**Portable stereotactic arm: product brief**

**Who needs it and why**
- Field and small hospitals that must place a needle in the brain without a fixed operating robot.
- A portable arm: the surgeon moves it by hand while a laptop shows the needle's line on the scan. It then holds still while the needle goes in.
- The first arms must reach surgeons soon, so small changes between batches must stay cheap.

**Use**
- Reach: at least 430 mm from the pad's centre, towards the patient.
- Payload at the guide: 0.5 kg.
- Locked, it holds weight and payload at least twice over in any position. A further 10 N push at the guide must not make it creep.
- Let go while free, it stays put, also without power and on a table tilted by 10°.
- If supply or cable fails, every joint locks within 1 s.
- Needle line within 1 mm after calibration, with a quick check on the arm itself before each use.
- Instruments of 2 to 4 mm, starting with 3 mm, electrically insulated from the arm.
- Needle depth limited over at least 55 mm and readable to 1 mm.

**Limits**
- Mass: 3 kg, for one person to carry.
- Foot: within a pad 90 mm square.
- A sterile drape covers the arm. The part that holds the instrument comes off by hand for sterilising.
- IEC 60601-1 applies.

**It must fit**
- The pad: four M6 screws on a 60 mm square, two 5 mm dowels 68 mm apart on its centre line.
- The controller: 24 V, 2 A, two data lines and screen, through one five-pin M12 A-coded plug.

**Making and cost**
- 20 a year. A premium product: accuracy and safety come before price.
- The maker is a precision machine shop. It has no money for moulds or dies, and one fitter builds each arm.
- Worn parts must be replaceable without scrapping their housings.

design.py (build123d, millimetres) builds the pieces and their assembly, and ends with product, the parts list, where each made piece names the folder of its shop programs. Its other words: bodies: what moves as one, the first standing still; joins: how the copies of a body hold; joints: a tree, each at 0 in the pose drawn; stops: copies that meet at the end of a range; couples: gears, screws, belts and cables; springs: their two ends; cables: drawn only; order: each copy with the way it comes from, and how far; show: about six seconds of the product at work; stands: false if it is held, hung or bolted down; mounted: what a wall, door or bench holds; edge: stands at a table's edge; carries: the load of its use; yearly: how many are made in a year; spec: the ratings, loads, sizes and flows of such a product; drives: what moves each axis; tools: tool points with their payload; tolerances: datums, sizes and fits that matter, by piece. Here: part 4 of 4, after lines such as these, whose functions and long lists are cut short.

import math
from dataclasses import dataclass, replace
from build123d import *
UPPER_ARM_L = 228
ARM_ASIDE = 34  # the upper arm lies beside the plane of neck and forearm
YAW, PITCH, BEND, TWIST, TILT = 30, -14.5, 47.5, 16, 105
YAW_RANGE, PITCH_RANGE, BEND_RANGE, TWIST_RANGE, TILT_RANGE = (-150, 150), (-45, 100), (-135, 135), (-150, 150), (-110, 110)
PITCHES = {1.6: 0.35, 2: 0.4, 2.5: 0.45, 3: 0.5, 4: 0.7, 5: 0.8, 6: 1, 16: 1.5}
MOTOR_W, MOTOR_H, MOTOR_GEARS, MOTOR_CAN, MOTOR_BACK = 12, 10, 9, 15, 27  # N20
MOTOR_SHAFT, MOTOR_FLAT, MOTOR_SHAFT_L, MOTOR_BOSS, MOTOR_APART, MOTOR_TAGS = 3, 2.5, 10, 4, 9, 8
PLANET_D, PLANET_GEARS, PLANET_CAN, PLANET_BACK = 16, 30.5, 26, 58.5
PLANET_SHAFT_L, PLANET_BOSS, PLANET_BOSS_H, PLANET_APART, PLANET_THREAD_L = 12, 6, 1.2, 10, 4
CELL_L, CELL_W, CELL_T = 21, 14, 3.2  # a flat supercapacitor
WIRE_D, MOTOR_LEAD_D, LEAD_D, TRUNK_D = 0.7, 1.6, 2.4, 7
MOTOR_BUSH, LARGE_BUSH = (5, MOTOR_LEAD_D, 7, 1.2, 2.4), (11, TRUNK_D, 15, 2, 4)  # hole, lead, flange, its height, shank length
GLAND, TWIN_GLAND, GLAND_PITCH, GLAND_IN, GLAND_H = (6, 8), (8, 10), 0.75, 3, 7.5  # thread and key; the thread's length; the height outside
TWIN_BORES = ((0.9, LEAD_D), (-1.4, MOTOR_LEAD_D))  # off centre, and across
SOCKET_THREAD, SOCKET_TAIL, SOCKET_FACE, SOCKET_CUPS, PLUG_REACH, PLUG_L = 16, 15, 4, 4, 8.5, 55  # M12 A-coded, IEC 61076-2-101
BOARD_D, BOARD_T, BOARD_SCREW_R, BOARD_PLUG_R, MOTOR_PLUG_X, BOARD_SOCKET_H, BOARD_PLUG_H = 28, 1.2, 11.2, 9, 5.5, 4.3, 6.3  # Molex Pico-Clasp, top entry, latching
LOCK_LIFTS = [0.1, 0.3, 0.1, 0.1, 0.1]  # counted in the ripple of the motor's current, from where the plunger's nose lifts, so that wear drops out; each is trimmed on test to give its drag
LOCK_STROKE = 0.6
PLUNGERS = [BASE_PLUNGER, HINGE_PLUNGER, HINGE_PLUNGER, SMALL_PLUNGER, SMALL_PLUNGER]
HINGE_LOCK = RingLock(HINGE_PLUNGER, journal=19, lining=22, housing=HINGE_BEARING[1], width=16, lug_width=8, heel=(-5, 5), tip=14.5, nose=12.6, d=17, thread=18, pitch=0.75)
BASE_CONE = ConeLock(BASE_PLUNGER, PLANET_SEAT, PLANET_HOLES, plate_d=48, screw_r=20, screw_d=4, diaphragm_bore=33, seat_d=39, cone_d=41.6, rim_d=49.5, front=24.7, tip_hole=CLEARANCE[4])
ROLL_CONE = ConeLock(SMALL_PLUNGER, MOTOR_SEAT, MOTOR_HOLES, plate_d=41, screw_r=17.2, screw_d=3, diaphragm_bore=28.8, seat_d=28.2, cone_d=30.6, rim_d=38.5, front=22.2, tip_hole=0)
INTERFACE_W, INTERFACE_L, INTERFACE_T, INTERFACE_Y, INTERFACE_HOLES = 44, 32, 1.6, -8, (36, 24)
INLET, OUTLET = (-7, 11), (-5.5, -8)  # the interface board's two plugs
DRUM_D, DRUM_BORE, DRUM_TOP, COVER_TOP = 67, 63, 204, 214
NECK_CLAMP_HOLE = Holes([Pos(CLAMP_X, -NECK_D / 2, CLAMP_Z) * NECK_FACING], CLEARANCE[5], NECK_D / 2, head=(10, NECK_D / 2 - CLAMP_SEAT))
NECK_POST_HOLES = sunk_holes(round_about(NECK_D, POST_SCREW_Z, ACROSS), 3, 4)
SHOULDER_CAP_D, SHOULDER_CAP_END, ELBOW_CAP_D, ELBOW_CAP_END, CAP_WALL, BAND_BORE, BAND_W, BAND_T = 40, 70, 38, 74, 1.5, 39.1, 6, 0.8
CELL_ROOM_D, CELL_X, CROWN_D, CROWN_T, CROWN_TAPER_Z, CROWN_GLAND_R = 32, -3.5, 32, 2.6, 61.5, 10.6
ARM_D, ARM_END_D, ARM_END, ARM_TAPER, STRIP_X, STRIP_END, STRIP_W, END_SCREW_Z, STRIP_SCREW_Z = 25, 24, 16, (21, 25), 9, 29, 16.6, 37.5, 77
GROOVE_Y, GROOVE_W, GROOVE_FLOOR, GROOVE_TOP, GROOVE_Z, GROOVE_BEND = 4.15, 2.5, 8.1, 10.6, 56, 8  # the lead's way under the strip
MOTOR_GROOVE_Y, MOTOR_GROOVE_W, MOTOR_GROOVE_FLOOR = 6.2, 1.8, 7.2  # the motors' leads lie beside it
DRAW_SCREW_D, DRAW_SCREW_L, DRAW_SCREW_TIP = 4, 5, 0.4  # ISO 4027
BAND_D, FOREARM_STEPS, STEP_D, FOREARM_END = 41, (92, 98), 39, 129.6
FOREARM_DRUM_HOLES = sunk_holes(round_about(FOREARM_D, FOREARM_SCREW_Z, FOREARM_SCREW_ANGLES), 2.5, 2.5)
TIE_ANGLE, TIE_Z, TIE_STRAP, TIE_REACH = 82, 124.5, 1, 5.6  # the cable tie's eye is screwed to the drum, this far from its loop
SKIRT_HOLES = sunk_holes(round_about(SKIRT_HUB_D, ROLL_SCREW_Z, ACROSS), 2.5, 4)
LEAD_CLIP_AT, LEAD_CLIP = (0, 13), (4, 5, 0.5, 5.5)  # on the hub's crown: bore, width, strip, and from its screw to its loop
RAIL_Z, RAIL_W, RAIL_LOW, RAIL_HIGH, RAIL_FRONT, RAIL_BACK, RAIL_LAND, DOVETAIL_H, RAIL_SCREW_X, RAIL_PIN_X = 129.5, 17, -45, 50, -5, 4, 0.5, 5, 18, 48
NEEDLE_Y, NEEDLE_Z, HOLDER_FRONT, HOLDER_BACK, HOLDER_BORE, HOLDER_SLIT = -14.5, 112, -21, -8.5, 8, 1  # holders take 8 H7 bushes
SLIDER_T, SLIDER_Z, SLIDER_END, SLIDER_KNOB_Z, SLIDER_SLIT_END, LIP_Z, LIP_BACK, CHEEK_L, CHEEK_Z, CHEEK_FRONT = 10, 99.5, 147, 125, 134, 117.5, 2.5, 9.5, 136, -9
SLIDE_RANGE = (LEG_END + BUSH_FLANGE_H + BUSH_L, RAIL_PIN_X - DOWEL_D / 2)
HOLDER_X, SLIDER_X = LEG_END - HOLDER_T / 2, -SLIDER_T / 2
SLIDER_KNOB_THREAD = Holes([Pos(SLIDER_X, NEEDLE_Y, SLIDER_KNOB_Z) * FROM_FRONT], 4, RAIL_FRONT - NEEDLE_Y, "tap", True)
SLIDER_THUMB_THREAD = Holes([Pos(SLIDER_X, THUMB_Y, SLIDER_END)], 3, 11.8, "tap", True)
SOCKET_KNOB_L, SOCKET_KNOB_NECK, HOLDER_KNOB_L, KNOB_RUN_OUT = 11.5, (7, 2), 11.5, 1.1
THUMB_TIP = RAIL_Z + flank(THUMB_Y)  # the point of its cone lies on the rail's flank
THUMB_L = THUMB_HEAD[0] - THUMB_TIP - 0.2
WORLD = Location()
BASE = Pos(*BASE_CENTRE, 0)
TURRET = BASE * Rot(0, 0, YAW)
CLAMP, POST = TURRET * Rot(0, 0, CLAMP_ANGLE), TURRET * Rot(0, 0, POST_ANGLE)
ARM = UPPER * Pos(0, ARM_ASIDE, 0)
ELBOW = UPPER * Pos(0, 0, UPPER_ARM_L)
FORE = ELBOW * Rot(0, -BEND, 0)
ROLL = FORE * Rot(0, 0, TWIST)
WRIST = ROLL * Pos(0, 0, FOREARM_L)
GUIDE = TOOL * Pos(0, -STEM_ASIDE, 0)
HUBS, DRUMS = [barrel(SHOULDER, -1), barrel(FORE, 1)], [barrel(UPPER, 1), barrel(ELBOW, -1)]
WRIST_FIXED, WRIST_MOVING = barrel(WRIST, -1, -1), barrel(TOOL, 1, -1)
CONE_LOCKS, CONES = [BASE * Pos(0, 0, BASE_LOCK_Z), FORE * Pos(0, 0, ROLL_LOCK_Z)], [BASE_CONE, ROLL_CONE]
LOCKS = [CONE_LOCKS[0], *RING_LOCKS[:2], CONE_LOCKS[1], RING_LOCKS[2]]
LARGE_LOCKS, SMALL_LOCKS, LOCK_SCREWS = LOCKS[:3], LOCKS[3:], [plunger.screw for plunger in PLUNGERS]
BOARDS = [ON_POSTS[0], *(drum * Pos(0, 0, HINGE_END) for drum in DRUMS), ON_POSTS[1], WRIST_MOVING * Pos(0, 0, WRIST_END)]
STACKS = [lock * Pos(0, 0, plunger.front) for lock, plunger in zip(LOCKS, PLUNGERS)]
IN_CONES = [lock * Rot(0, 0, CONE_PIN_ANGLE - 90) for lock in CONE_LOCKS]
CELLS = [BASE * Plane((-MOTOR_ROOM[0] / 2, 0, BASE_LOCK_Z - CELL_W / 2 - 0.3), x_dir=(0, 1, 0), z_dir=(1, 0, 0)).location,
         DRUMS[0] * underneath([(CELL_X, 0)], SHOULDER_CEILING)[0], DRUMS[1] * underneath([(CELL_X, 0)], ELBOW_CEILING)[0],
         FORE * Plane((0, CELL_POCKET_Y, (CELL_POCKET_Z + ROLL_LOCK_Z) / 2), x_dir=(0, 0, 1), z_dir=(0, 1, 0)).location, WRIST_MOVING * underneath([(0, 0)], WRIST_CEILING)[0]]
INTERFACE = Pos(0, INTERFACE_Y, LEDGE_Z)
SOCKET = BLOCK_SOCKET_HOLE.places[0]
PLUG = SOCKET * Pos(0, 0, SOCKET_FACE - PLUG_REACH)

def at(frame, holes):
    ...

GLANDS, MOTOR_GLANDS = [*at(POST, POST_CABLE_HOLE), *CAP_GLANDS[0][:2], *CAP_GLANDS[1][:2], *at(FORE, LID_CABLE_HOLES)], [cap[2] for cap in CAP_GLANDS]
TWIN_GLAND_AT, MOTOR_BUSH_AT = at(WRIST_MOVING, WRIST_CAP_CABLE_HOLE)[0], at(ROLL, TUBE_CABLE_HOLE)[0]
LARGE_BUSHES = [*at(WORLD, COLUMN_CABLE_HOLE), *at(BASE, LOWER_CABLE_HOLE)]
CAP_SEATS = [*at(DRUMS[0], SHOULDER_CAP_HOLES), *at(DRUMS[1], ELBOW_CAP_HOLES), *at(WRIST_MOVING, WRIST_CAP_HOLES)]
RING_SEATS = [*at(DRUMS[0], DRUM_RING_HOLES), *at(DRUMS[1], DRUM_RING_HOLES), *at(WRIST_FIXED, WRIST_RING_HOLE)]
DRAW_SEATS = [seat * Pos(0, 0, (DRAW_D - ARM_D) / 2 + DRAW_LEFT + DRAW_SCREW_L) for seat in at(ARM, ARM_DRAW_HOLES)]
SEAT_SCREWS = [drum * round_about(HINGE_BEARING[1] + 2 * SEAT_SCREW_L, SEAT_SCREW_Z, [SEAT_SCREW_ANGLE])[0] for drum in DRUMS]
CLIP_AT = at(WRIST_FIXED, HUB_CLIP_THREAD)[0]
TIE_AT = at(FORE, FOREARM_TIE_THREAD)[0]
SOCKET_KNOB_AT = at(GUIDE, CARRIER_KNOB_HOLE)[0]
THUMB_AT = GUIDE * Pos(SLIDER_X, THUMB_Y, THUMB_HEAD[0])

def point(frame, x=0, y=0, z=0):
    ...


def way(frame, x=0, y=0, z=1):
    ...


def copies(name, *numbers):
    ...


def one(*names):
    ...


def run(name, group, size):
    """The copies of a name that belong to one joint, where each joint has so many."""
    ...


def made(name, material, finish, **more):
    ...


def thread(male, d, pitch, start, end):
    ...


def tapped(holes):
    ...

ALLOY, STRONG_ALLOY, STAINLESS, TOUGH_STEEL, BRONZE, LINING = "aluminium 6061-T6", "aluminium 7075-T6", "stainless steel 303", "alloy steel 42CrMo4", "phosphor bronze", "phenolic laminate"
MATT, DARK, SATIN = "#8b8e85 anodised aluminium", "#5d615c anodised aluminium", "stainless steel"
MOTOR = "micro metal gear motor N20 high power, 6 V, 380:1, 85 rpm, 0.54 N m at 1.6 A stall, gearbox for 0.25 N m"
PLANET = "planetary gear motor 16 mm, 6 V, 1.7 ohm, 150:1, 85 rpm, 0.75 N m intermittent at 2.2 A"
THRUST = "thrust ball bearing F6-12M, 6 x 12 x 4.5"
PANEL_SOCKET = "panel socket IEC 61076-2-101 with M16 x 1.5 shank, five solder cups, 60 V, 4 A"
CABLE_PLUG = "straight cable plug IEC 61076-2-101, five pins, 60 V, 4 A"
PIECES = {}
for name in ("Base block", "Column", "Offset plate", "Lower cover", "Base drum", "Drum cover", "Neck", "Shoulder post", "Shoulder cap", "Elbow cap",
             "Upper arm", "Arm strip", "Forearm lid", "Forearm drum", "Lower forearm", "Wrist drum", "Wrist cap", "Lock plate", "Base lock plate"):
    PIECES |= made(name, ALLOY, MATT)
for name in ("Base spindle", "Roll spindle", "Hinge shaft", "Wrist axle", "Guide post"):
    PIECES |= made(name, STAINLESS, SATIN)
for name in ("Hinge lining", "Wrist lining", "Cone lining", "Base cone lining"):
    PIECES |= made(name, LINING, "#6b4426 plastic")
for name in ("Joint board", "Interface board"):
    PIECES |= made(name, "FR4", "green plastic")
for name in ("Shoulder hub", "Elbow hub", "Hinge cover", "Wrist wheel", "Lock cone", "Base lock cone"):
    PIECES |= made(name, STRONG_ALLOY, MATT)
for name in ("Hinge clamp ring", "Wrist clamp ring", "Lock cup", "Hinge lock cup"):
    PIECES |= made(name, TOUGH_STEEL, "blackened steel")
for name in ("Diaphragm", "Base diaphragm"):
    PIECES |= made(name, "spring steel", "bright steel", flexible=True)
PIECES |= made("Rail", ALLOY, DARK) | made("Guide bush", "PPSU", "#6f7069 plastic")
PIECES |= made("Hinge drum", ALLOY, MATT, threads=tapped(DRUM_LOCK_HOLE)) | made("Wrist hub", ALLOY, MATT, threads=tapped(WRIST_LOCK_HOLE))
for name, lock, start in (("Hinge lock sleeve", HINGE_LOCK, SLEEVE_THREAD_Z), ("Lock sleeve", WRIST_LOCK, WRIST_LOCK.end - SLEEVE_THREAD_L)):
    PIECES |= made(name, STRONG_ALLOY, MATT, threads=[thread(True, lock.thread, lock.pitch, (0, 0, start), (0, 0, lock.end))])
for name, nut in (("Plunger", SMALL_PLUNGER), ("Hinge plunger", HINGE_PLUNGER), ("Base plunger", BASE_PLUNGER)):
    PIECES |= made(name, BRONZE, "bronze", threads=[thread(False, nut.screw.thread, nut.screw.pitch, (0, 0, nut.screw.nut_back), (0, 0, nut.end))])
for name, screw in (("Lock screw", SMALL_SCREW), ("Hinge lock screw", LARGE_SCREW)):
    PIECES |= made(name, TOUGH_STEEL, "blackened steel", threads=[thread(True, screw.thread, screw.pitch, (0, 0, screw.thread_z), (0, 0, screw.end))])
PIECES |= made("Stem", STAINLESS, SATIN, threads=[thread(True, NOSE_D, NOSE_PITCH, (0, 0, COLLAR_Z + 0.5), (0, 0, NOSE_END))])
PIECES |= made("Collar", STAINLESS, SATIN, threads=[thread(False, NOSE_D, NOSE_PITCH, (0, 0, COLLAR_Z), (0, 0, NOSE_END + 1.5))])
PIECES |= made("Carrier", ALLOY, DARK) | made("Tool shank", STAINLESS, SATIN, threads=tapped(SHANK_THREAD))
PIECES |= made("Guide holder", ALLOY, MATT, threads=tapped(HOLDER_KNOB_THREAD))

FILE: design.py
PIECES |= made("Slider", ALLOY, MATT, threads=tapped(SLIDER_KNOB_THREAD) + tapped(SLIDER_THUMB_THREAD))
for name, d, length in (("Holder knob", 4, HOLDER_KNOB_L), ("Socket knob", 4, SOCKET_KNOB_L), ("Thumb screw", 3, THUMB_L)):
    PIECES |= made(name, STAINLESS, SATIN, threads=[thread(True, d, PITCHES[d], (0, 0, -KNOB_RUN_OUT), (0, 0, -length))])
# Every screw that a key turns is set with threadlocker.
for name, size in {"Interface screw": "ISO4762 M2.5x6", "Plate screw": "ISO10642 M4x16", "Lower cover screw": "ISO4762 M3x8", "Tie bolt": "ISO4762 M4x75",
                   "Post screw": "ISO10642 M3x8", "Hub screw": "ISO4762 M6x25", "Axle screw": "ISO10642 M4x12", "Wheel screw": "ISO10642 M2x8", "Motor screw": "ISO4762 M1.6x3",
                   "Board screw": "ISO4762 M2x4", "Rail screw": "ISO10642 M3x8", "Holder screw": "ISO4762 M4x16", "Guide dowel": "ISO2338 2x8", "Holder dowel": "ISO2338 2x16",
                   "Clip screw": "ISO4762 M2x4", "Axle pin": "ISO2338 2x6", "Cone pin": "ISO2338 2x8"}.items():
    PIECES[name] = {"bought": size, "material": "stainless steel 304", "finish": SATIN}
for name, size in {"Flange screw": "ISO4762 M4x16", "Cover screw": "ISO4762 M2.5x8", "Strip screw": "ISO10642 M2x4", "Forearm screw": "ISO10642 M2.5x8", "Skirt screw": "ISO10642 M2.5x5",
                   "Cap screw": "ISO10642 M2x5", "Hinge motor screw": "ISO4762 M1.6x5", "Set screw": "ISO4026 M2x3", "Hinge set screw": "ISO4026 M3x4", "Guide pin": "ISO2338 2x3",
                   "Stem pin": "ISO2338 2.5x10", "Diaphragm screw": "ISO4762 M3x6", "Base diaphragm screw": "ISO4762 M4x6", "Stem screw": "ISO4026 M4x6",
                   "Seat screw": "ISO4026 M3x5", "Clamp screw": "ISO4762 M5x20", "Lock plate screw": "ISO4762 M3x8"}.items():
    PIECES[name] = {"bought": size, "material": TOUGH_STEEL, "finish": "blackened steel"}  # screws of class 10.9 or better
for joint, size in (("Base main", 6805), ("Base", 6804), ("Hinge", 6903), ("Roll main", 6804), ("Roll", 6803), ("Wrist", 6800)):
    PIECES[f"{joint} inner ring"] = PIECES[f"{joint} outer ring"] = {"bought": f"BEARING {size}"}
for joint, size, grams in (("Base", "6201, 31.6 x 26.4 x 0.4, 50 N", 0.74), ("Hinge", "6200, 29.6 x 24.7 x 0.4, 45 N", 0.66), ("Roll", "6000, 25.6 x 21.4 x 0.3, 40 N", 0.37), ("Wrist", "626, 18.6 x 15.3 x 0.25, 25 N", 0.17)):
    PIECES[f"{joint} wave washer"] = {"bought": f"wave spring washer for bearing {size}", "material": "spring steel", "finish": "bright steel", "grams": grams, "flexible": True}
for name, stack, grams in (("Base", "3 disc springs DIN 2093 C 12.5 x 6.2 x 0.35 in series, 2.4 long when free, 95 N as fitted", 0.76),
                           ("Shoulder", "6 disc springs DIN 2093 A 12.5 x 6.2 x 0.7 in series, 6 long when free, 590 N as fitted", 3.05),
                           ("Elbow", "8 disc springs DIN 2093 B 12.5 x 6.2 x 0.5 in series, 6.8 long when free, 283 N as fitted", 2.91),
                           ("Small", "4 disc springs DIN 2093 B 10 x 5.2 x 0.4 in series, 2.8 long when free, 110 N as fitted", 0.72)):
    PIECES[f"{name} drag spring"] = {"bought": f"stack of {stack}", "material": "spring steel 51CrV4", "finish": "blackened spring steel", "grams": grams, "flexible": True}
for name, (d, _), grip, grams in (("Lead gland", GLAND, "a cable of 2 to 2.5 mm", 3), ("Motor lead gland", GLAND, "a cable of 1.5 to 2 mm", 3.2), ("Twin lead gland", TWIN_GLAND, "two cables, 2.4 and 1.6 mm", 5)):
    PIECES[name] = {"bought": f"miniature cable gland M{d} x {GLAND_PITCH} with O-ring and clamping seal for {grip}, pull-out 30 N", "material": STAINLESS, "finish": "blackened steel", "grams": grams,
                    "threads": [thread(True, d, GLAND_PITCH, (0, 0, 0), (0, 0, -GLAND_IN))]}
PIECES |= {
    "Reserve cell": {"bought": "flat supercapacitor 0.47 F, 5.5 V, 45 milliohm, 21 x 14 x 3.2, with a three-core lead and plug", "material": "aluminium", "finish": "bright aluminium", "grams": 1.5},
    "Magnet": {"bought": "MAGNET 10x2.5"},  # magnetised across its diameter, as is the next
    "Wrist magnet": {"bought": "MAGNET 6x2.5"},
    "Ring screw": {"bought": "ISO10642 M4x8", "material": TOUGH_STEEL, "finish": "#8b8e85 paint"},  # class 10.9, with a grey zinc flake coat
    "Drape ring": {"bought": "ORING 9x2"},
    "Axle circlip": {"bought": "shaft circlip DIN 471 10 x 1, groove 9.6 x 1.1", "material": "spring steel", "finish": "blackened spring steel", "grams": 0.43, "flexible": True},
    "Lock motor": {"bought": MOTOR, "material": "steel", "finish": "zinc steel", "grams": 8.5, "threads": [thread(False, 1.6, PITCHES[1.6], (x, 0, 0), (x, 0, -1.5)) for x in (-MOTOR_APART / 2, MOTOR_APART / 2)]},
    "Motor shaft": {"bought": MOTOR, "material": "steel", "finish": "steel", "grams": 1.5},
    "Hinge lock motor": {"bought": PLANET, "material": "steel", "finish": "zinc steel", "grams": 58,
                         "threads": [thread(False, 1.6, PITCHES[1.6], (x, 0, 0), (x, 0, -PLANET_THREAD_L)) for x in (-PLANET_APART / 2, PLANET_APART / 2)]},
    "Hinge motor shaft": {"bought": PLANET, "material": "steel", "finish": "steel", "grams": 1},
    "Stop pin": {"bought": "hardened dowel pin 3 m6 x 8, steel, ISO 8734", "material": "bearing steel 100Cr6", "finish": "ground steel", "grams": 0.44},
    "Key pin": {"bought": "hardened dowel pin 3 m6 x 10, steel, ISO 8734", "material": "bearing steel 100Cr6", "finish": "ground steel", "grams": 0.55},
    "Draw screw": {"bought": "set screw with cone point M4 x 5, ISO 4027, 45H", "material": TOUGH_STEEL, "finish": "blackened steel", "grams": 0.3,
                   "threads": [thread(True, DRAW_SCREW_D, PITCHES[DRAW_SCREW_D], (0, 0, 0), (0, 0, DRAW_SCREW_D / 2 - DRAW_SCREW_L))]},
    "Lead clip": {"bought": "P-clip for a 4 mm bundle, 5 wide, M2, stainless", "material": "stainless steel 304", "finish": SATIN, "grams": 0.4},
    "Cable tie": {"bought": "cable tie 2.5 x 100 with a screw eye for M2, nylon, 80 N", "material": "pa66", "finish": "black plastic", "grams": 0.13, "flexible": True},
    "Thrust seat": {"bought": THRUST, "material": "bearing steel 100Cr6", "finish": "ground steel", "grams": 1.4},
    "Thrust runner": {"bought": THRUST, "material": "bearing steel 100Cr6", "finish": "ground steel", "grams": 0.8},
    "Socket shell": {"bought": PANEL_SOCKET, "material": "brass, nickel plated", "finish": "nickel", "grams": 18,
                     "threads": [thread(True, SOCKET_THREAD, 1.5, (0, 0, -SOCKET_TAIL), (0, 0, 0)), thread(False, 12, 1, (0, 0, -5), (0, 0, SOCKET_FACE))]},
    "Socket insert": {"bought": PANEL_SOCKET, "material": "pa66", "finish": "black plastic", "grams": 3},
    "Plug ring": {"bought": CABLE_PLUG, "material": "brass, nickel plated", "finish": "nickel", "grams": 13.5, "threads": [thread(True, 12, 1, (0, 0, 0), (0, 0, PLUG_REACH))]},
    "Plug body": {"bought": CABLE_PLUG, "material": "pa66", "finish": "black plastic", "grams": 9.4},
    "Motor lead bush": {"bought": "slit rubber strain-relief grommet with a locking lip, for a 5 mm hole and a 1.6 mm cable", "material": "rubber", "finish": "black rubber", "grams": 0.1},
    "Trunk bush": {"bought": "slit rubber strain-relief grommet with a locking lip, for an 11 mm hole and a 7 mm cable", "material": "rubber", "finish": "black rubber", "grams": 0.6},
    "Cap band": {"bought": "rubber band 39 x 6 x 1", "material": "rubber", "finish": "black rubber", "grams": 0.7},
}

AXES = ["base", "shoulder", "elbow", "roll", "wrist"]
LOCK_HOSTS = ["stand", "upper arm", "upper arm", "forearm", "lower forearm"]
LOCK_NUTS = ["Base plunger-1", "Hinge plunger-1", "Hinge plunger-2", "Plunger-1", "Plunger-2"]
DRAG = ["Base drag spring-1", "Shoulder drag spring-1", "Elbow drag spring-1", "Small drag spring-1", "Small drag spring-2"]
PUSHED = ["Base lock cone-1", "Hinge lock cup-1", "Hinge lock cup-2", "Lock cone-1", "Lock cup-1"]
SLEEVES = ["Hinge lock sleeve-1", "Hinge lock sleeve-2", "Lock sleeve-1"]
LOCK_TORQUES = [(0.35, 0.42)] * 3 + [(0.1, 0.12)] * 2  # rated, and the peak that each bridge is set to
LOCK_FORCES = [1100] * 3 + [420] * 2
LININGS = ["Base cone lining-1", "Hinge lining-1", "Hinge lining-2", "Cone lining-1", "Wrist lining-1"]
SHAFTS = ["Base spindle-1", "Hinge shaft-1", "Hinge shaft-2", "Roll spindle-1", "Wrist wheel-1"]
RINGS = ["Hinge clamp ring-1", "Hinge clamp ring-2", "Wrist clamp ring-1"]
GRIPS = [[LININGS[0], SHAFTS[0]], [RINGS[0], LININGS[1]], [RINGS[1], LININGS[2]], [LININGS[3], SHAFTS[3]], [RINGS[2], LININGS[4]]]
STOP_PAIRS = [["Neck-1", "Drum cover-1"], ["Hinge cover-1", "Shoulder hub-1"], ["Elbow hub-1", "Hinge cover-2"], ["Lower forearm-1", "Stop pin-1"], ["Stop pin-2", "Wrist hub-1"]]
RANGES = [[v - YAW for v in YAW_RANGE], [v - PITCH for v in PITCH_RANGE], [v + BEND for v in BEND_RANGE], [v - TWIST for v in TWIST_RANGE], [v - TILT for v in TILT_RANGE]]
FREE = {f"{axis} lock": screw.turn(lift) for axis, screw, lift in zip(AXES, LOCK_SCREWS, LOCK_LIFTS)}
LOCKED = dict.fromkeys(FREE, 0)


def of_lock(n, name, count=1):
    """The copies of a motor's piece in lock n; base, shoulder and elbow have the large kind."""
    return run(f"Hinge {name.lower()}", n, count) if n <= 3 else run(name, n - 3, count)


def motor_mount(n):
    return [*of_lock(n, "Lock motor"), f"Thrust seat-{n}", *of_lock(n, "Motor screw", 2), DRAG[n - 1], PUSHED[n - 1]]


def board_mount(n):
    return [f"Joint board-{n}", *run("Board screw", n, 2), f"Reserve cell-{n}"]


BODIES = {
    "stand": ["Base block-1"],
    "neck": [*one("Base spindle", "Neck", "Clamp screw", "Shoulder post", "Shoulder hub", "Hub screw", "Hinge shaft", "Hinge lining", "Lead gland", "Base main inner ring", "Base inner ring"),
             *(c for name in ("Post screw", "Key pin", "Hinge inner ring", "Magnet") for c in copies(name, 1, 2))],
    "upper arm": [*one("Upper arm", "Arm strip", "Shoulder cap", "Cap band", "Elbow cap"), *run("Cover screw", 1, 8), *copies("Lead gland", 2, 3, 4, 5),
                  *(c for name in ("Strip screw", "Hinge outer ring", "Cap screw", "Ring screw", "Draw screw") for c in run(name, 1, 4)),
                  *(c for name in ("Hinge drum", "Hinge cover", "Hinge wave washer", "Hinge lock sleeve", "Guide pin", "Hinge clamp ring", "Motor lead gland", "Seat screw") for c in copies(name, 1, 2)),
                  *motor_mount(2), *motor_mount(3), *board_mount(2), *board_mount(3)],
    "forearm": [*one("Elbow hub", "Forearm lid", "Forearm drum", "Roll wave washer", "Roll main outer ring", "Roll outer ring", "Stop pin", "Cable tie"), "Hinge shaft-2", "Hinge lining-2", "Hub screw-2", "Magnet-3",
                *one("Lock plate", "Diaphragm", "Cone lining"), "Cone pin-2", "Clip screw-2", *run("Diaphragm screw", 1, 4),
                *(c for name in ("Hinge inner ring", "Key pin", "Guide post") for c in copies(name, 3, 4)), *run("Forearm screw", 1, 3),
                *run("Lock plate screw", 2, 4), *copies("Lead gland", 6, 7), *motor_mount(4), *board_mount(4)],
    "lower forearm": [*one("Roll spindle", "Roll main inner ring", "Roll inner ring", "Lower forearm", "Wrist hub", "Wrist axle", "Axle screw", "Axle pin", "Axle circlip", "Wrist magnet", "Lock sleeve",
                           "Wrist clamp ring", "Lead clip", "Clip screw"), "Magnet-4", "Guide pin-3", "Ring screw-5", "Motor lead bush-1", *copies("Wrist inner ring", 1, 2),
                      *copies("Skirt screw", 1, 2), *motor_mount(5)],
    "guide": [*one("Wrist wheel", "Wrist lining", "Wrist drum", "Wrist cap", "Wrist wave washer", "Stem", "Stem screw", "Stem pin", "Drape ring", "Collar", "Tool shank", "Carrier", "Socket knob", "Rail",
                   "Guide holder", "Holder screw", "Guide bush", "Holder knob"), *copies("Wrist outer ring", 1, 2), *run("Wheel screw", 1, 4), *copies("Cap screw", 5, 6), *copies("Rail screw", 1, 2),
              "Guide dowel-1", *copies("Holder dowel", 1, 2), "Stop pin-2", "Twin lead gland-1", *board_mount(5)],
    "stop holder": ["Slider-1", "Guide bush-2", "Holder knob-2"],
    "thumb screw": ["Thumb screw-1"],
}
JOINTS = [
    {"name": "base", "on": "stand", "moves": "neck", "at": point(BASE, z=COVER_TOP), "axis": [0, 0, 1]},
    {"name": "shoulder", "on": "neck", "moves": "upper arm", "at": point(ARM), "axis": way(HUBS[0]), "after": {"elbow": BEND}},
    {"name": "elbow", "on": "upper arm", "moves": "forearm", "at": point(ELBOW, y=ARM_ASIDE), "axis": way(HUBS[1]), "after": {"shoulder": 45, "wrist": -TILT}},
    {"name": "roll", "on": "forearm", "moves": "lower forearm", "at": point(FORE, z=FOREARM_END), "axis": way(FORE)},
    {"name": "wrist", "on": "lower forearm", "moves": "guide", "at": point(GUIDE), "axis": way(WRIST, 0, 1, 0), "after": {"elbow": BEND}},
]
STOPS, COUPLES, DRIVES = [], [], []
for n, (axis, lock, host, nut, screw, (rated, peak)) in enumerate(zip(AXES, LOCKS, LOCK_HOSTS, LOCK_NUTS, LOCK_SCREWS, LOCK_TORQUES), 1):
    motor_pieces, screw_ = of_lock(n, "Lock motor") + of_lock(n, "Motor shaft"), of_lock(n, "Lock screw")[0]
    JOINTS[n - 1] |= {"type": "hinge", "range": RANGES[n - 1], "holds_by": GRIPS[n - 1], "after": FREE | JOINTS[n - 1].get("after", {})}
    BODIES[f"{axis} lock screw"] = [screw_, motor_pieces[1], f"Thrust runner-{n}", *of_lock(n, "Set screw")]
    BODIES[f"{axis} lock nut"] = [nut]
    JOINTS.append({"name": f"{axis} lock", "type": "hinge", "on": host, "moves": f"{axis} lock screw", "at": point(lock), "axis": way(lock), "range": [0, screw.turn(LOCK_STROKE)]})
    JOINTS.append({"name": f"{axis} lining", "type": "slide", "on": host, "moves": f"{axis} lock nut", "at": point(lock, z=screw.end), "axis": way(lock), "range": [-LOCK_STROKE, 0]})
    COUPLES.append({"follows": f"{axis} lining", "drive": f"{axis} lock", "ratio": -screw.pitch / 360, "between": [nut, screw_]})
    DRIVES.append({"joint": f"{axis} lock", "by": motor_pieces, "rated": rated, "peak": peak, "speed": 420})
    STOPS += [{"joint": axis, "at": end, "between": STOP_PAIRS[n - 1]} for end in RANGES[n - 1]]
    STOPS += [{"joint": f"{axis} lining", "at": 0, "between": [nut, PUSHED[n - 1]]}, {"joint": f"{axis} lining", "at": -LOCK_STROKE, "between": [nut, screw_]}]
JOINTS += [
    {"name": "depth stop", "type": "slide", "on": "guide", "moves": "stop holder", "at": point(GUIDE, SLIDER_X, RAIL_FRONT, RAIL_Z), "axis": way(GUIDE, 1, 0, 0), "range": list(SLIDE_RANGE),
     "after": {"thumb screw": 180}, "holds_by": ["Thumb screw-1", "Rail-1"]},
    {"name": "thumb screw", "type": "screw", "on": "stop holder", "moves": "thumb screw", "at": point(THUMB_AT), "axis": way(GUIDE), "pitch": PITCHES[3], "range": [0, 360 * math.ceil((SLIDER_END - THUMB_TIP) / PITCHES[3] + 1)], "comes_out": True},
]
STOPS += [{"joint": "depth stop", "at": SLIDE_RANGE[0], "between": ["Guide bush-2", "Guide bush-1"]}, {"joint": "depth stop", "at": SLIDE_RANGE[1], "between": ["Slider-1", "Guide dowel-1"]},
          {"joint": "thumb screw", "at": 0, "between": ["Thumb screw-1", "Rail-1"]}]

SPRINGS = [{"copy": spring, "from": [f"{axis} lock nut", point(stack)], "to": [host, point(stack, z=plunger.stack)]} for spring, axis, host, stack, plunger in zip(DRAG, AXES, LOCK_HOSTS, STACKS, PLUNGERS)]

# Every lock comes out with screws, for a new motor or lining. Upper arm, lower forearm and stem are bonded with a retaining compound that parts when it is warmed.
JOINS = [[lining, carrier, "glue"] for lining, carrier in zip(LININGS, [PUSHED[0], *SHAFTS[1:3], PUSHED[3], SHAFTS[4]])]
JOINS += [["Upper arm-1", f"{name}-{k}", "glue"] for name in ("Hinge lock sleeve", "Hinge drum") for k in (1, 2)]
JOINS += [[*pair, "glue"] for pair in (one("Lower forearm", "Roll spindle"), one("Stem", "Wrist drum"))]
JOINS += [[hub_, piece, "glue"] for hub_, shaft, link in zip(one("Shoulder hub", "Elbow hub"), SHAFTS[1:3], one("Shoulder post", "Forearm lid")) for piece in (shaft, link)]
JOINS += [[f"Reserve cell-{n}", host, "glue"] for n, host in enumerate(one("Offset plate", "Shoulder cap", "Elbow cap", "Forearm lid", "Wrist cap"), 1)]
JOINS += [[f"Magnet-{n}", shaft, "glue"] for n, shaft in enumerate(SHAFTS[:4], 1)] + [["Wrist magnet-1", "Wrist axle-1", "glue"]]
JOINS += [[*pair, "glue"] for pair in (one("Shoulder post", "Neck"), one("Base inner ring", "Base spindle"), one("Roll inner ring", "Roll spindle"))]
JOINS += [[piece, seat, "press"] for pieces, seat in ((one("Base main inner ring"), SHAFTS[0]), (copies("Hinge inner ring", 1, 2), SHAFTS[1]), (copies("Hinge inner ring", 3, 4), SHAFTS[2]),
                                                      (one("Roll main inner ring"), SHAFTS[3]), (copies("Wrist inner ring", 1, 2), "Wrist axle-1"), (copies("Key pin", 1, 2), "Shoulder post-1"),
                                                      (copies("Key pin", 3, 4), "Forearm lid-1"), (copies("Holder dowel", 1, 2), "Carrier-1")) for piece in pieces]
JOINS += [[post, plate, "glue"] for k, plate in enumerate(one("Base lock plate", "Lock plate"), 1) for post in run("Guide post", k, 2)]
JOINS += [["Cone pin-1", PUSHED[0], "press"], ["Cone pin-2", PUSHED[3], "press"]]
JOINS += [[f"Guide pin-{n}", sleeve_, "press"] for n, sleeve_ in enumerate(SLEEVES, 1)]
JOINS += [[pin, seat, "press"] for pin, seat in (one("Stop pin", "Forearm drum"), ("Stop pin-2", "Wrist wheel-1"), one("Axle pin", "Wrist axle"), one("Stem pin", "Stem"), one("Guide dowel", "Rail"))]
JOINS += [["Cap band-1", "Shoulder cap-1", "press"]]  # it is stretched over the cap
JOINS += [["Motor lead bush-1", "Lower forearm-1", "press"], ["Trunk bush-1", "Column-1", "press"], ["Trunk bush-2", "Lower cover-1", "press"]]
JOINS += [["Neck-1", "Base spindle-1", "clamp"], ["Guide holder-1", "Guide bush-1", "clamp"], ["Slider-1", "Guide bush-2", "clamp"]]

# One rail: 24 V, 2 A, from the controller's medical supply through the base socket (pins 1 to 5: 24 V, return, A, B, screen) and the interface board's 2 A fuse. The screen is bonded to the frame there.
# Each joint board takes the rail through a diode and makes its own 5 V, 0.6 A (LMR16006), which feeds its chips, 40 mA, and its lock motor. All five locks closing together draw 0.8 A from the rail.
# Each joint has its own reserve on that 5 V: a cell of 0.47 F, which also gives the motor's peaks. It holds 3.3 J down to 3.3 V; closing takes 2.4 J at the shoulder and less elsewhere.
# A board closes its own lock from its cell when the controller or any other board has been silent for 30 ms, when another board reports its rail lost, or when its own rail falls under 20 V.
# So a six-core lead that breaks, unplugs or shorts closes every lock, before it and behind it, if the motors' own leads are whole.
# A lock whose motor lead breaks can't close: it goes on braking with its springs, and its board reports it as failed when it should close.
# No lock is freed until its cell is charged, 4 s after switching on. If a board itself fails, its lock stays closed, or goes on braking with its springs, and the others close.
# The controller's foot switch frees the locks; its stop button closes them and then cuts the rail. Closed locks need no power, and a firm hand can push the arm away against them.
# Each joint board carries that axis' absolute encoder (MT6835, 21 bit, over the shaft's magnet) and its lock motor's bridge (DRV8213, from 1.65 V).
# Each finished joint is mapped against a rotary table, to 0.02 degrees (0.2 mm at full reach), and its board keeps the table. The whole arm is then calibrated on a phantom, to under 1 mm.
# The bridge reports the motor's current. From its ripple and its rise the board counts the lift, sets the squeeze, and reports the lock as closed, or as failed.
# Resistors cap that current at 0.75 A, which is 0.24 N m on an N20, or at 1.45 A, which is 0.49 N m on a planetary motor. The full force is there after 0.4 s, at the shoulder after 0.7 s.
# Six-core leads run from board to board: two cores each for 24 V and return, and the RS-485 pair. Motor and cell have a socket each, of two and three pins. All plugs latch, and bear 2 A a contact.
# A gland clamps each outside lead where it leaves a housing. The crimped contacts pass the glands one by one and are then clicked into their plugs, which are left off
def via(body, frame, *spots):
    """Points of a cable, each a place and a heading in the frame."""
    return [[body, point(frame, *place), way(frame, *heading)] for place, heading in spots]


def back(route):
    return [[body, place, [-v for v in heading]] for body, place, heading in reversed(route)]


Y, Z, NY, NZ = (0, 1, 0), (0, 0, 1), (0, -1, 0), (0, 0, -1)


def from_board(body, n, side):
    return via(body, BOARDS[n - 1], *[((0, side * BOARD_PLUG_R, BOARD_T + high), Z) for high in (BOARD_SOCKET_H, BOARD_PLUG_H)])


def to_motor_plug(body, n):
    return via(body, BOARDS[n - 1], *[((MOTOR_PLUG_X, 0, BOARD_T + high), NZ) for high in (BOARD_PLUG_H, BOARD_SOCKET_H)])


def to_cell_plug(body, n):
    return via(body, BOARDS[n - 1], *[((-MOTOR_PLUG_X, 0, BOARD_T + high), NZ) for high in (BOARD_PLUG_H, BOARD_SOCKET_H)])


def out_of(body, n, wall=GLAND_IN, places=GLANDS):
    """Outward through a gland."""
    return via(body, places[n - 1], ((0, 0, -wall), Z), ((0, 0, GLAND_H), Z))


def into_wrist(bore):
    return via("guide", TWIN_GLAND_AT, *[((0, TWIN_BORES[bore][0], z), NZ) for z in (GLAND_H, -GLAND_IN)])


def through_tie():
    return via("forearm", TIE_AT, *[((x, -TIE_REACH, TIE_STRAP + LEAD_D / 2), (-1, 0, 0)) for x in (2, -2)])


def through_clip(aside):
    bore, wide, strip, reach = LEAD_CLIP
    return via("lower forearm", CLIP_AT, *[((x, reach + aside, bore / 2 + strip), (-1, 0, 0)) for x in (wide / 2, -wide / 2)])


def cable(d, *parts, finish="black rubber"):
    return {"d": d, "finish": finish, "through": [spot for part in parts for spot in part]}


def mirrored(spots):
    return [((-x, y, z), (-u, v, w)) for (x, y, z), (u, v, w) in spots]


def wires(body, frame, red, black, together=()):
    """The two wires of a motor, from its tags."""
    return [cable(WIRE_D, via(body, frame, *spots, *together), finish=colour) for spots, colour in ((red, "red plastic"), (black, "black plastic"))]


def far_end(spots):
    """The same way at the elbow's end of the upper arm."""
    return [((x, y, UPPER_ARM_L - z), (u, v, -w)) for (x, y, z), (u, v, w) in spots]


def groove_bend(x, y):
    """Into a groove of the upper arm, at the shoulder's end."""
    side = GROOVE_Y + GROOVE_BEND
    return [((x, side - (side - y) * math.cos(a), GROOVE_Z - (side - y) * math.sin(a)), (0, -math.sin(a), math.cos(a))) for a in (math.radians(65), 0)]


def up_to_plug(cone, side):
    """Through a cone lock to one pin of its board's motor plug."""
    low = cone.post_end - BOARD_PLUG_H
    return [((3 + 0.4 * side, 9.5 + 0.4 * side, -2), Z), ((3 + 0.4 * side, 9.5 + 0.4 * side, cone.front - 1), Z), ((4.5 + 0.4 * side, 5, low - 0.8), (3, -9, 0)), ((MOTOR_PLUG_X, 0.5 * side, low + 0.5), Z),
            ((MOTOR_PLUG_X, 0.5 * side, cone.post_end - BOARD_SOCKET_H), Z)]


def up_to_cell_plug(body, k):
    """Through a cone lock, on the other side."""
    cone = CONES[k - 1]
    return via(body, CONE_LOCKS[k - 1], ((-2.8, -9.8, 4), Z), ((-2.8, -9.8, cone.front - 1), Z), ((-4.3, -5, cone.front + 0.8), (-3, 9, 0))) + to_cell_plug(body, 3 * k - 2)


TAG, PLANET_TAG = (MOTOR_TAGS / 2, 0, 0.3 - MOTOR_BACK), (MOTOR_TAGS / 2, 0, 0.3 - PLANET_BACK)
TUBE_EXIT = via("lower forearm", MOTOR_BUSH_AT, ((0, 0, -CAP_WALL), Z), ((0, 0, MOTOR_BUSH[3]), Z))
TRUNK_ENDS = [via("stand", bush, ((0, 0, -LARGE_BUSH[4]), Z), ((0, 0, LARGE_BUSH[3]), Z)) for bush in LARGE_BUSHES]
IN_GROOVE, IN_MOTOR_GROOVE, PLANET_TAG_Z, JACKET_Z = (GROOVE_FLOOR + GROOVE_TOP) / 2, (MOTOR_GROOVE_FLOOR + STRIP_X) / 2, HINGE_LOCK.reach - PLANET_TAG[2], 107
LEAD_BEND = groove_bend(IN_GROOVE, GROOVE_Y)
MOTOR_RUN = [*groove_bend(IN_MOTOR_GROOVE, MOTOR_GROOVE_Y), ((IN_MOTOR_GROOVE, MOTOR_GROOVE_Y, JACKET_Z), Z)]
PLANET_WIRES = [[((0, side * MOTOR_TAGS / 2, PLANET_TAG_Z), Z), ((4, 3 + 2 * side, 111.5), (10, 3.5 - 1.5 * side, 0)), ((IN_MOTOR_GROOVE, MOTOR_GROOVE_Y + 0.35 * side, JACKET_Z), NZ)] for side in (1, -1)]
WRIST_WIRE = [(TAG, (-6, 10, 0)), ((0.5, 4.9, -25.9), (0, 10, 8)), ((0.4, 5.8, -22), Z), ((0, 5.8, -17), Z)]
CABLES = [
    # from the controller, over the table's edge
    cable(6, via("stand", PLUG, ((0, 0, PLUG_L - 10), Z), ((0, 0, PLUG_L), Z)),
          via("stand", WORLD, ((-12, 118, -11), NZ), ((-17, 120, -52), (-3, 0, -10)), ((-41, 120, -105), (-4, 0, -10)), ((-57, 120, -150), (-3, 0, -10)))),
    # socket to interface board, and up the column
    cable(LEAD_D, via("stand", SOCKET, ((0, 0, -SOCKET_TAIL - SOCKET_CUPS), NZ)), via("stand", INTERFACE, ((INLET[0], INTERFACE_L / 2, INTERFACE_T + 3), NY))),
    cable(LEAD_D, via("stand", INTERFACE, ((*OUTLET, INTERFACE_T + 8.5), Z)), via("stand", WORLD, ((-5, -2, 48), (-2, 3, 10))), TRUNK_ENDS[0][:1]),
    # the first lead again, in its thick sleeve, to the base joint's board
    cable(TRUNK_D, TRUNK_ENDS[0],
          via("stand", WORLD, ((-40, 24, 57), (-6, 6, -10)), ((-44, 43, 27), (-2, 8, -6)), ((-53, 61, 18), (-4, 9, -1)), ((-45, 101, 22), (5, 6, 5)), ((-19, 119, 54), (6, 6, 6)),
              ((8, 129, 99), (6, -4, 7)), ((22, 99, 113), (-1, -10, 1))), back(TRUNK_ENDS[1])),
    cable(LEAD_D, back(TRUNK_ENDS[1][:1]), via("stand", CONE_LOCKS[0], ((3, 10.8, -11), (-3, -2, 9)), ((0, 9.7, 0), Z), ((0, BOARD_PLUG_R, BASE_CONE.back), Z)), back(from_board("stand", 1, -1))),
    # base to shoulder: one loose turn round the spindle, up the neck, and a loop under the shoulder
    cable(LEAD_D, from_board("stand", 1, 1),
          via("stand", CONE_LOCKS[0], ((0, -BOARD_PLUG_R, BASE_CONE.back), NZ), ((0, -10.5, -10), (0, -2, -10)), ((-8, -13, -25), (-9, 2, -3)), ((-15, 0, -27.5), Y), ((-8, 14, -22), (6, 5, 5)),
              ((0, 18.5, -5.5), (0, 4, 8)), ((0, 27, 6), Z), ((0, 27, 25), Z), ((0, 26, 49.5), (0, -1, 10))),
          via("stand", BASE, ((-10.5, 21, 192), (-9, -4, 1)), ((-23, -0.5, 188.5), (0, -10, -1))),
          via("neck", TURRET, ((-11.5, -20, 187), (9, -5, 0)), ((10.5, -21, 187), (9, 5, 0)), ((19.5, -9, 187.5), (0, 10, 1)), ((10, 0.7, 191), (-9, 1, 4)), ((0, 0, 207), Z), ((0, 0, 252), Z),
              ((1.5, 1.5, 273), (3, 4, 9))), out_of("neck", 1, 4),
          via("neck", TURRET, ((23, 28.5, 291), (0, 1, 10))),
          via("upper arm", DRUMS[0], ((-17.5, -19, 41), (0, 0, 10)), ((-14, -30, 62), (2, -1, 9)), ((-6, -20, 86), (5, 8, 1))),
          back(out_of("upper arm", 3)), back(from_board("upper arm", 2, -1))),
    # shoulder to elbow, under the upper arm's strip
    cable(LEAD_D, from_board("upper arm", 2, 1), out_of("upper arm", 2),
          via("upper arm", DRUMS[0], ((0, 1, 90), (1, -9, 2)), ((16, -14, 85), (8, -1, -6)), ((38, -1, 58), (5, 6, -7))),
          via("upper arm", ARM, *LEAD_BEND), back(via("upper arm", ARM, *far_end(LEAD_BEND))),
          via("upper arm", DRUMS[1], ((42, -6, 56), (-5, 1, 8))), back(out_of("upper arm", 4)),
          via("upper arm", DRUMS[1], ((7, -4, 67), (-8, -6, 0))), back(from_board("upper arm", 3, -1))),
    # elbow to forearm, with a bight that winds onto the drum as the elbow bends back
    cable(LEAD_D, from_board("upper arm", 3, 1), via("upper arm", DRUMS[1], ((3.5, 10.5, 66), (7, 7, 0))), out_of("upper arm", 5),
          via("upper arm", DRUMS[1], ((23, 43, 78), (4, 10, 5))),
          via("forearm", FORE, ((-56, 77, 26), (-5, -9, 10)), ((-25, 39, 25), (7, -4, -2)), ((-4, 27, 23.5), (9, -4, 0))), back(out_of("forearm", 6, 4)),
          via("forearm", CONE_LOCKS[1], ((3, 9, -13.5), (-3, -1, 9)), ((0, BOARD_PLUG_R, 0), Z)), back(from_board("forearm", 4, -1))),
    # forearm to wrist, outside; the tie holds it to the drum, a bow between tie and clip gives the roll its slack, and a bight past the clip the wrist
    cable(LEAD_D, from_board("forearm", 4, 1), via("forearm", CONE_LOCKS[1], ((0, -BOARD_PLUG_R, 3), NZ), ((-5, -7.5, -7), (-5, 3, -7)), ((-8, 1, -12), (0, 8, -5))), out_of("forearm", 7, 4),
          via("forearm", FORE, ((-16, 27, 24), (-3, 9, 2)), ((-17, 41, 31), (2, 9, 4)), ((-9, 53.5, 33), (9, 2, -4)), ((1.5, 48, 25.5), (3, -7, -6)), ((1, 37, 26), (-1, -8, 6)),
              ((7.5, 29, 38), (4, -3, 9)), ((12.5, 26, 52), (1, 0, 10)), ((11, 26, 70), (-3, 0, 10)), ((3, 27, 95), (-2, -1, 10))), through_tie(),
          via("lower forearm", ROLL, ((8, 27, 142), (-4, 6, 5)), ((-2, 40, 164), (-1, -1, 9)), ((2, 27, 181), (4, -8, 5))), through_clip(-0.8), via("lower forearm", ROLL, ((-1, 18, 221), (-8, -2, 7))),
          via("guide", WRIST_MOVING, ((-17, 23, -7), (-2, -1, 10)), ((2, 22, 32), (4, 2, 9)), ((12.3, 28.7, 46.5), (2, 2, 10))), into_wrist(0)),
    cable(WIRE_D, into_wrist(0)[1:], via("guide", WRIST_MOVING, ((1.2, -4, 54), (-2, -10, 0))), back(from_board("guide", 5, -1))),  # its cores, side by side
    # the motors' leads at shoulder, elbow and wrist
    cable(MOTOR_LEAD_D, back(via("upper arm", ARM, *MOTOR_RUN)), via("upper arm", DRUMS[0], ((39.5, -2, 61), (-3, -5, 8)), ((22, -5, 85), (-9, 3, 2))), back(out_of("upper arm", 1, places=MOTOR_GLANDS)),
          to_motor_plug("upper arm", 2)),
    cable(MOTOR_LEAD_D, back(via("upper arm", ARM, *far_end(MOTOR_RUN))), via("upper arm", DRUMS[1], ((42, 3, 54), (-3, 8, 5)), ((33, 15.5, 62.5), (-9, 1, 4))), back(out_of("upper arm", 2, places=MOTOR_GLANDS)),
          via("upper arm", DRUMS[1], ((9, 4, 66), (-8, -6, 0))), to_motor_plug("upper arm", 3)),
    cable(MOTOR_LEAD_D, TUBE_EXIT, via("lower forearm", ROLL, ((4.6, 14.8, 160), (-1, 0, 10)), ((2.2, 13.5, 177.5), (0, 0, 10))), through_clip(1.2), via("lower forearm", ROLL, ((-1, 17, 218), (-7, -1, 7))),
          via("guide", WRIST_MOVING, ((-18, 20, -5), (-1, -1, 8)), ((4.2, 21, 32), (4, 2, 9)), ((14, 27, 47.5), (2, 2, 10))), into_wrist(1), via("guide", WRIST_MOVING, ((5.6, 4, 54), (0, -10, -1))), to_motor_plug("guide", 5)),
    # the motors' wires
    *wires("stand", CONE_LOCKS[0], [(PLANET_TAG, (0, 10, -1)), ((3.4, 8.1, -54), Z), ((3.4, 8.1, -30), Z), *up_to_plug(BASE_CONE, 1)],
           [*mirrored([(PLANET_TAG, (-3, 10, -1))]), ((1, 8.7, -54), (1, 0, 10)), ((2, 8.5, -30), Z), *up_to_plug(BASE_CONE, -1)]),

    *wires("forearm", CONE_LOCKS[1], [(TAG, (0, 10, 1)), ((3, 6, -23), Z), *up_to_plug(ROLL_CONE, 1)], [*mirrored([(TAG, (-2, 10, 0)), ((2, 5, -25.5), (-6, 6, 5))]), ((1.5, 7, -18), Z), *up_to_plug(ROLL_CONE, -1)]),
    *wires("upper arm", ARM, *PLANET_WIRES), *wires("upper arm", ARM, *map(far_end, PLANET_WIRES)),
    *[cable(WIRE_D, via("lower forearm", LOCKS[4], *spots, ((-3.3, 6, -14), (-8, -4, 4)), ((-5.6, 3.6, -12.2), (-7, -7, 1))), TUBE_EXIT[:1], finish=colour)
      for spots, colour in ((WRIST_WIRE, "red plastic"), (mirrored(WRIST_WIRE), "black plastic"))],
    # the cells' flat leads
    cable(WIRE_D, via("stand", CELLS[0], ((-CELL_L / 2 + 2, 0, CELL_T), (-3, 3, 10))), up_to_cell_plug("stand", 1), finish="red plastic"),
    cable(WIRE_D, via("forearm", CELLS[3], ((CELL_L / 2 - 3, -4, CELL_T), (6, 1, 8))), up_to_cell_plug("forearm", 2), finish="red plastic"),
    *[cable(WIRE_D, via(host, CELLS[n - 1], ((CELL_L / 2 - 5, 4, CELL_T), (-10, 0, 2)), ((1 + (n == 5) * CELL_X, 2, CELL_T + 0.6), (-8, -6, 1))), to_cell_plug(host, n), finish="red plastic")
      for n, host in ((2, "upper arm"), (3, "upper arm"), (5, "guide"))],
]


def put(names, frame=None, travel=30, toward=(0, 0, 1)):
    step = {"put": [names] if isinstance(names, str) else list(names)}
    return step | ({"from": way(frame, *toward), "travel": travel} if frame else {})


def singly(names, frames, travel=15):
    return [put(name, frame, travel) for name, frame in zip(names, frames)]


def group(name, *steps):
    return {"group": name, "steps": list(steps)}


def bearing(joint, n):
    return [f"{joint} inner ring-{n}", f"{joint} outer ring-{n}"]


def glands(*numbers, name="Lead gland", places=GLANDS):
    return [put(f"{name}-{n}", places[n - 1], 6) for n in numbers]


def with_cell(host, n, travel=30, toward=(0, 0, 1)):
    return group(host.lower(), put(f"{host}-1"), put(f"Reserve cell-{n}", CELLS[n - 1], travel, toward))


BACK, SIDE = (0, 0, -1), (1, 0, 0)


def lock_drive(n):
    lock = LOCKS[n - 1]
    return [put(of_lock(n, "Lock motor") + of_lock(n, "Motor shaft"), lock, 15, BACK), put(of_lock(n, "Motor screw", 2), lock, 40), put([f"Thrust seat-{n}", f"Thrust runner-{n}"], lock, 40),
            put(of_lock(n, "Lock screw"), lock, 40), put(of_lock(n, "Set screw"), lock, 20, (0, 1, 0))]


def lock_plate(name, n, k):
    lock = LOCKS[n - 1]
    return [group(f"lock plate {k}", put(name), put(run("Guide post", k, 2), lock, 15), *lock_drive(n)), put(f"@lock plate {k}", lock, 65), put(run("Lock plate screw", k, 4), lock)]


def cone(n, k, *more):
    """The pin goes in last, and keeps springs and plunger in the cone."""
    lock = LOCKS[n - 1]
    return [group(f"cone {k}", put(PUSHED[n - 1]), put(DRAG[n - 1], lock, 12, BACK), put(LOCK_NUTS[n - 1], lock, 12, BACK), put(f"Cone pin-{k}", IN_CONES[k - 1], 22, (0, 1, 0)), *more), put(f"@cone {k}", lock, 30)]


def board_on(n, frame):
    return [put(f"Joint board-{n}", frame, 10), put(run("Board screw", n, 2), frame, 10)]


def ring_lock(n, k):
    lock = LOCKS[n - 1]
    return group(f"ring lock {k}", put(SLEEVES[k - 1]), *lock_drive(n), put(f"Guide pin-{k}", lock, 6, (0, 1, 0)), put(LOCK_NUTS[n - 1], lock, 22), put(DRAG[n - 1], lock, 12))


def hinge(k):
    drum = DRUMS[k - 1]
    return [group(f"hinge shaft {k}", put(f"Hinge shaft-{k}"), put(bearing("Hinge", 2 * k - 1), drum, 40, BACK), put(f"Hinge lining-{k}", drum, 30), put(RINGS[k - 1], drum, 30),
                  put(bearing("Hinge", 2 * k), drum, 12), put(f"Magnet-{k + 1}", drum, 5)),
            ring_lock(k + 1, k),
            group(f"hinge {k}", put(f"Hinge drum-{k}"), put(f"@hinge shaft {k}", drum, 40, BACK), put(f"Hinge wave washer-{k}", drum, 35, BACK), put(f"Hinge cover-{k}", drum, 35, BACK),
                  put(run("Cover screw", k, 4), drum, 15, BACK), put(f"Seat screw-{k}", SEAT_SCREWS[k - 1], 8), put(run("Ring screw", k, 2), drum, 12, (-1, 0, 0)), put(PUSHED[k], drum, 15, SIDE),
                  put(f"@ring lock {k}", drum, 15, SIDE), *board_on(k + 1, drum))]


ORDER = [
    put("Base block-1"), put("Interface board-1", WORLD), put(run("Interface screw", 1, 4), WORLD), put(one("Socket shell", "Socket insert"), SOCKET),
    put("Column-1", WORLD, 10), put(run("Flange screw", 1, 4), WORLD, 25), put("Trunk bush-1", LARGE_BUSHES[0], 8),
    with_cell("Offset plate", 1, 15, (0, -1, 0)), put("@offset plate", WORLD, 10), put(run("Plate screw", 1, 4), WORLD, 20),
    *lock_plate("Base lock plate-1", 1, 1), put("Base diaphragm-1", BASE), put(copies("Base diaphragm screw", 1, 2), BASE), *cone(1, 1, put(LININGS[0], BASE, 10)),
    put(copies("Base diaphragm screw", 3, 4), BASE, 25, BACK), *board_on(1, BASE),
    group("base spindle", put("Base spindle-1"), put("Magnet-1", BASE, 25, BACK), put(bearing("Base main", 1), BASE, 85)), put("@base spindle", BASE), put("Base drum-1", BASE, 120),
    put("Drum cover-1", BASE, 55), put(run("Tie bolt", 1, 4), BASE, 82, BACK),
    put("Base wave washer-1", BASE, 50), put(bearing("Base", 1), BASE, 50), put("Neck-1", BASE, 40), *singly(one("Clamp screw"), at(CLAMP, NECK_CLAMP_HOLE), 35),
    put("Lower cover-1", BASE, 55, BACK), put(copies("Lower cover screw", 1, 2), BASE, 35, BACK), put("Trunk bush-2", LARGE_BUSHES[1], 8),
    *hinge(1), *hinge(2),
    group("post", put("Shoulder post-1"), put(copies("Key pin", 1, 2), BASE, 10)), with_cell("Shoulder cap", 2), with_cell("Elbow cap", 3), with_cell("Wrist cap", 5),
    group("upper arm", put("Upper arm-1"), put("@hinge 1", ARM, 95, BACK), put("@hinge 2", ARM, 95), *singly(run("Draw screw", 1, 4), DRAW_SEATS, 8), put("Arm strip-1", ARM, 10, SIDE),
          put(run("Strip screw", 1, 4), ARM, 12, SIDE), put("@shoulder cap", DRUMS[0], 15), put("@elbow cap", DRUMS[1], 15), *singly(run("Cap screw", 1, 4), CAP_SEATS, 8), put("Cap band-1", DRUMS[0], 28),
          *glands(2, 3, 4, 5), *glands(1, 2, name="Motor lead gland", places=MOTOR_GLANDS), put("Shoulder hub-1", HUBS[0], 28, BACK), put("@post", HUBS[0], 20, SIDE), put("Hub screw-1", HUBS[0], 80, SIDE), *glands(1)),
    put("@upper arm", BASE, 25), *singly(copies("Post screw", 1, 2), at(CLAMP, NECK_POST_HOLES)),
    group("lid", put("Forearm lid-1"), put(copies("Key pin", 3, 4), FORE, 10, BACK)), put("Elbow hub-1", HUBS[1], 28, BACK), put("@lid", FORE, 20), put("Hub screw-2", FORE, 80), *glands(6, 7),
    put("Reserve cell-4", FORE, 25), *lock_plate("Lock plate-1", 4, 2), *cone(4, 2, put("Diaphragm-1", FORE, 10, BACK), put(copies("Diaphragm screw", 3, 4), FORE, 12, BACK)),
    put(copies("Diaphragm screw", 1, 2), FORE), put(LININGS[3], FORE, 20), *board_on(4, FORE),
    group("roll spindle", put("Roll spindle-1"), put("Magnet-4", FORE, 25, BACK), put(bearing("Roll main", 1), FORE, 45)), put("@roll spindle", FORE),
    group("forearm drum", put("Forearm drum-1"), put("Stop pin-1", FORE, 10)), put("@forearm drum", FORE, 90), *singly(run("Forearm screw", 1, 3), at(FORE, FOREARM_DRUM_HOLES)),
    put("Roll wave washer-1", FORE, 22), put(bearing("Roll", 1), FORE, 22),
    group("wrist wheel", put("Wrist wheel-1"), put("Stop pin-2", WRIST_MOVING, 12), put("Wrist lining-1", WRIST_MOVING, 14, BACK), put(RINGS[2], WRIST_MOVING, 14, BACK)),
    group("wrist drum", put("Wrist drum-1"), put("Stem-1", GUIDE, 12), put("Stem screw-1", WRIST_MOVING, 12, BACK), put("Stem pin-1", GUIDE, 14, (0, -1, 0))), ring_lock(5, 3),
    group("wrist", put("Wrist axle-1"), put("Axle pin-1", WRIST_FIXED, 10, BACK), put("Wrist magnet-1", WRIST_FIXED, 5), put("@wrist wheel", WRIST_FIXED, 50), put(bearing("Wrist", 1), WRIST_FIXED, 40),
          put("@wrist drum", WRIST_FIXED, 35), put(run("Wheel screw", 1, 4), WRIST_FIXED, 35, BACK), put("Wrist wave washer-1", WRIST_FIXED, 15), put(bearing("Wrist", 2), WRIST_FIXED, 15),
          put("Axle circlip-1", WRIST_FIXED, 10), put("Wrist hub-1", WRIST_FIXED, 25, BACK), put("Axle screw-1", WRIST_FIXED, 15, BACK), put("Ring screw-5", RING_SEATS[4], 12),
          put(PUSHED[4], ROLL, 15, BACK), put("Lower forearm-1", ROLL, 15, BACK), put("@ring lock 3", ROLL, 65, BACK), put("Lead clip-1", CLIP_AT, 8), put("Clip screw-1", CLIP_AT, 10),
          *board_on(5, WRIST_MOVING), put("@wrist cap", WRIST_MOVING, 15), *singly(copies("Cap screw", 5, 6), CAP_SEATS[4:], 8),
          put("Twin lead gland-1", TWIN_GLAND_AT, 6), put("Motor lead bush-1", MOTOR_BUSH_AT, 6), put("Drape ring-1", GUIDE, 16)),
    put("@wrist", FORE, 25), *singly(copies("Skirt screw", 1, 2), at(ROLL, SKIRT_HOLES), 20), put("Cable tie-1", TIE_AT, 8), put("Clip screw-2", TIE_AT, 10),
    put("Tool shank-1", GUIDE, 30), put("Collar-1", GUIDE, 55),
    group("stop holder", put("Slider-1"), put("Guide bush-2", GUIDE, 16, SIDE), put("Holder knob-2", GUIDE, 15, (0, -1, 0))),
    group("guide", put("Carrier-1"), put(copies("Holder dowel", 1, 2), GUIDE, 10, (-1, 0, 0)), group("guide holder", put("Guide holder-1"), put("Guide bush-1", GUIDE, 16, SIDE), put("Holder knob-1", GUIDE, 15, (0, -1, 0))),
          put("@guide holder", GUIDE, 15, (-1, 0, 0)), put("Holder screw-1", GUIDE, 25, (-1, 0, 0)), put("Rail-1", GUIDE, 25), put(copies("Rail screw", 1, 2), GUIDE, 12, (0, 1, 0)),
          put("@stop holder", GUIDE, 75, SIDE), put("Thumb screw-1", GUIDE, 15), put("Guide dowel-1", GUIDE, 10, (0, -1, 0))),
    put("@guide", GUIDE, 25), put("Socket knob-1", SOCKET_KNOB_AT, 15), put(one("Plug ring", "Plug body"), SOCKET, 12),
]

product = {
    "name": "Portable stereotactic neurosurgical arm",
    "yearly": 20,
    "pieces": PIECES,
    "bodies": BODIES,
    "joins": JOINS,
    "joints": JOINTS,
    "stops": STOPS,
    "couples": COUPLES,
    "springs": SPRINGS,
    "drives": DRIVES,  # the five axes are moved by hand; only the locks have motors
    "tools": [{"on": "Guide holder-1", "at": point(GUIDE, HOLDER_X, NEEDLE_Y, NEEDLE_Z), "payload_kg": 0.5}],
    "carries": [{"on": ["Guide holder-1"], "newtons": 5}],
    "cables": CABLES,
    "order": ORDER,
    "tolerances": {"together": [["Guide holder", "Carrier"]]},
    "show": [
        {"move": FREE, "seconds": 0.5},
        {"move": {"base": -45, "shoulder": 40, "elbow": 25, "roll": -70, "wrist": -70}, "seconds": 1.4},
        {"move": {"base": 14, "shoulder": 25, "elbow": 10, "roll": 45, "wrist": -35}, "seconds": 1.5},
        {"move": dict.fromkeys(AXES, 0), "seconds": 1.1},
        {"move": LOCKED, "seconds": 0.6},
        {"move": {"thumb screw": 180}, "seconds": 0.2},
        {"move": {"depth stop": 40}, "seconds": 0.7},
        {"move": {"depth stop": 0}, "seconds": 0.6},
        {"move": {"thumb screw": 0}, "seconds": 0.2},
    ],
    "stands": False,
    "mounted": ["Base block-1"],
    "edge": [0, 1, 45],
    "spec": {"grams": 3000, "volts": 24, "watts": 48, "mates": [["Base block-1", "holes 60"]],
             "work": [{"drive": f"{axis} lock", "by": "motor", "out": f"{axis} lining", "travel": LOCK_STROKE, "newtons": force, "rated": 1000 * peak}
                      for axis, force, (_, peak) in zip(AXES, LOCK_FORCES, LOCK_TORQUES)]},
}
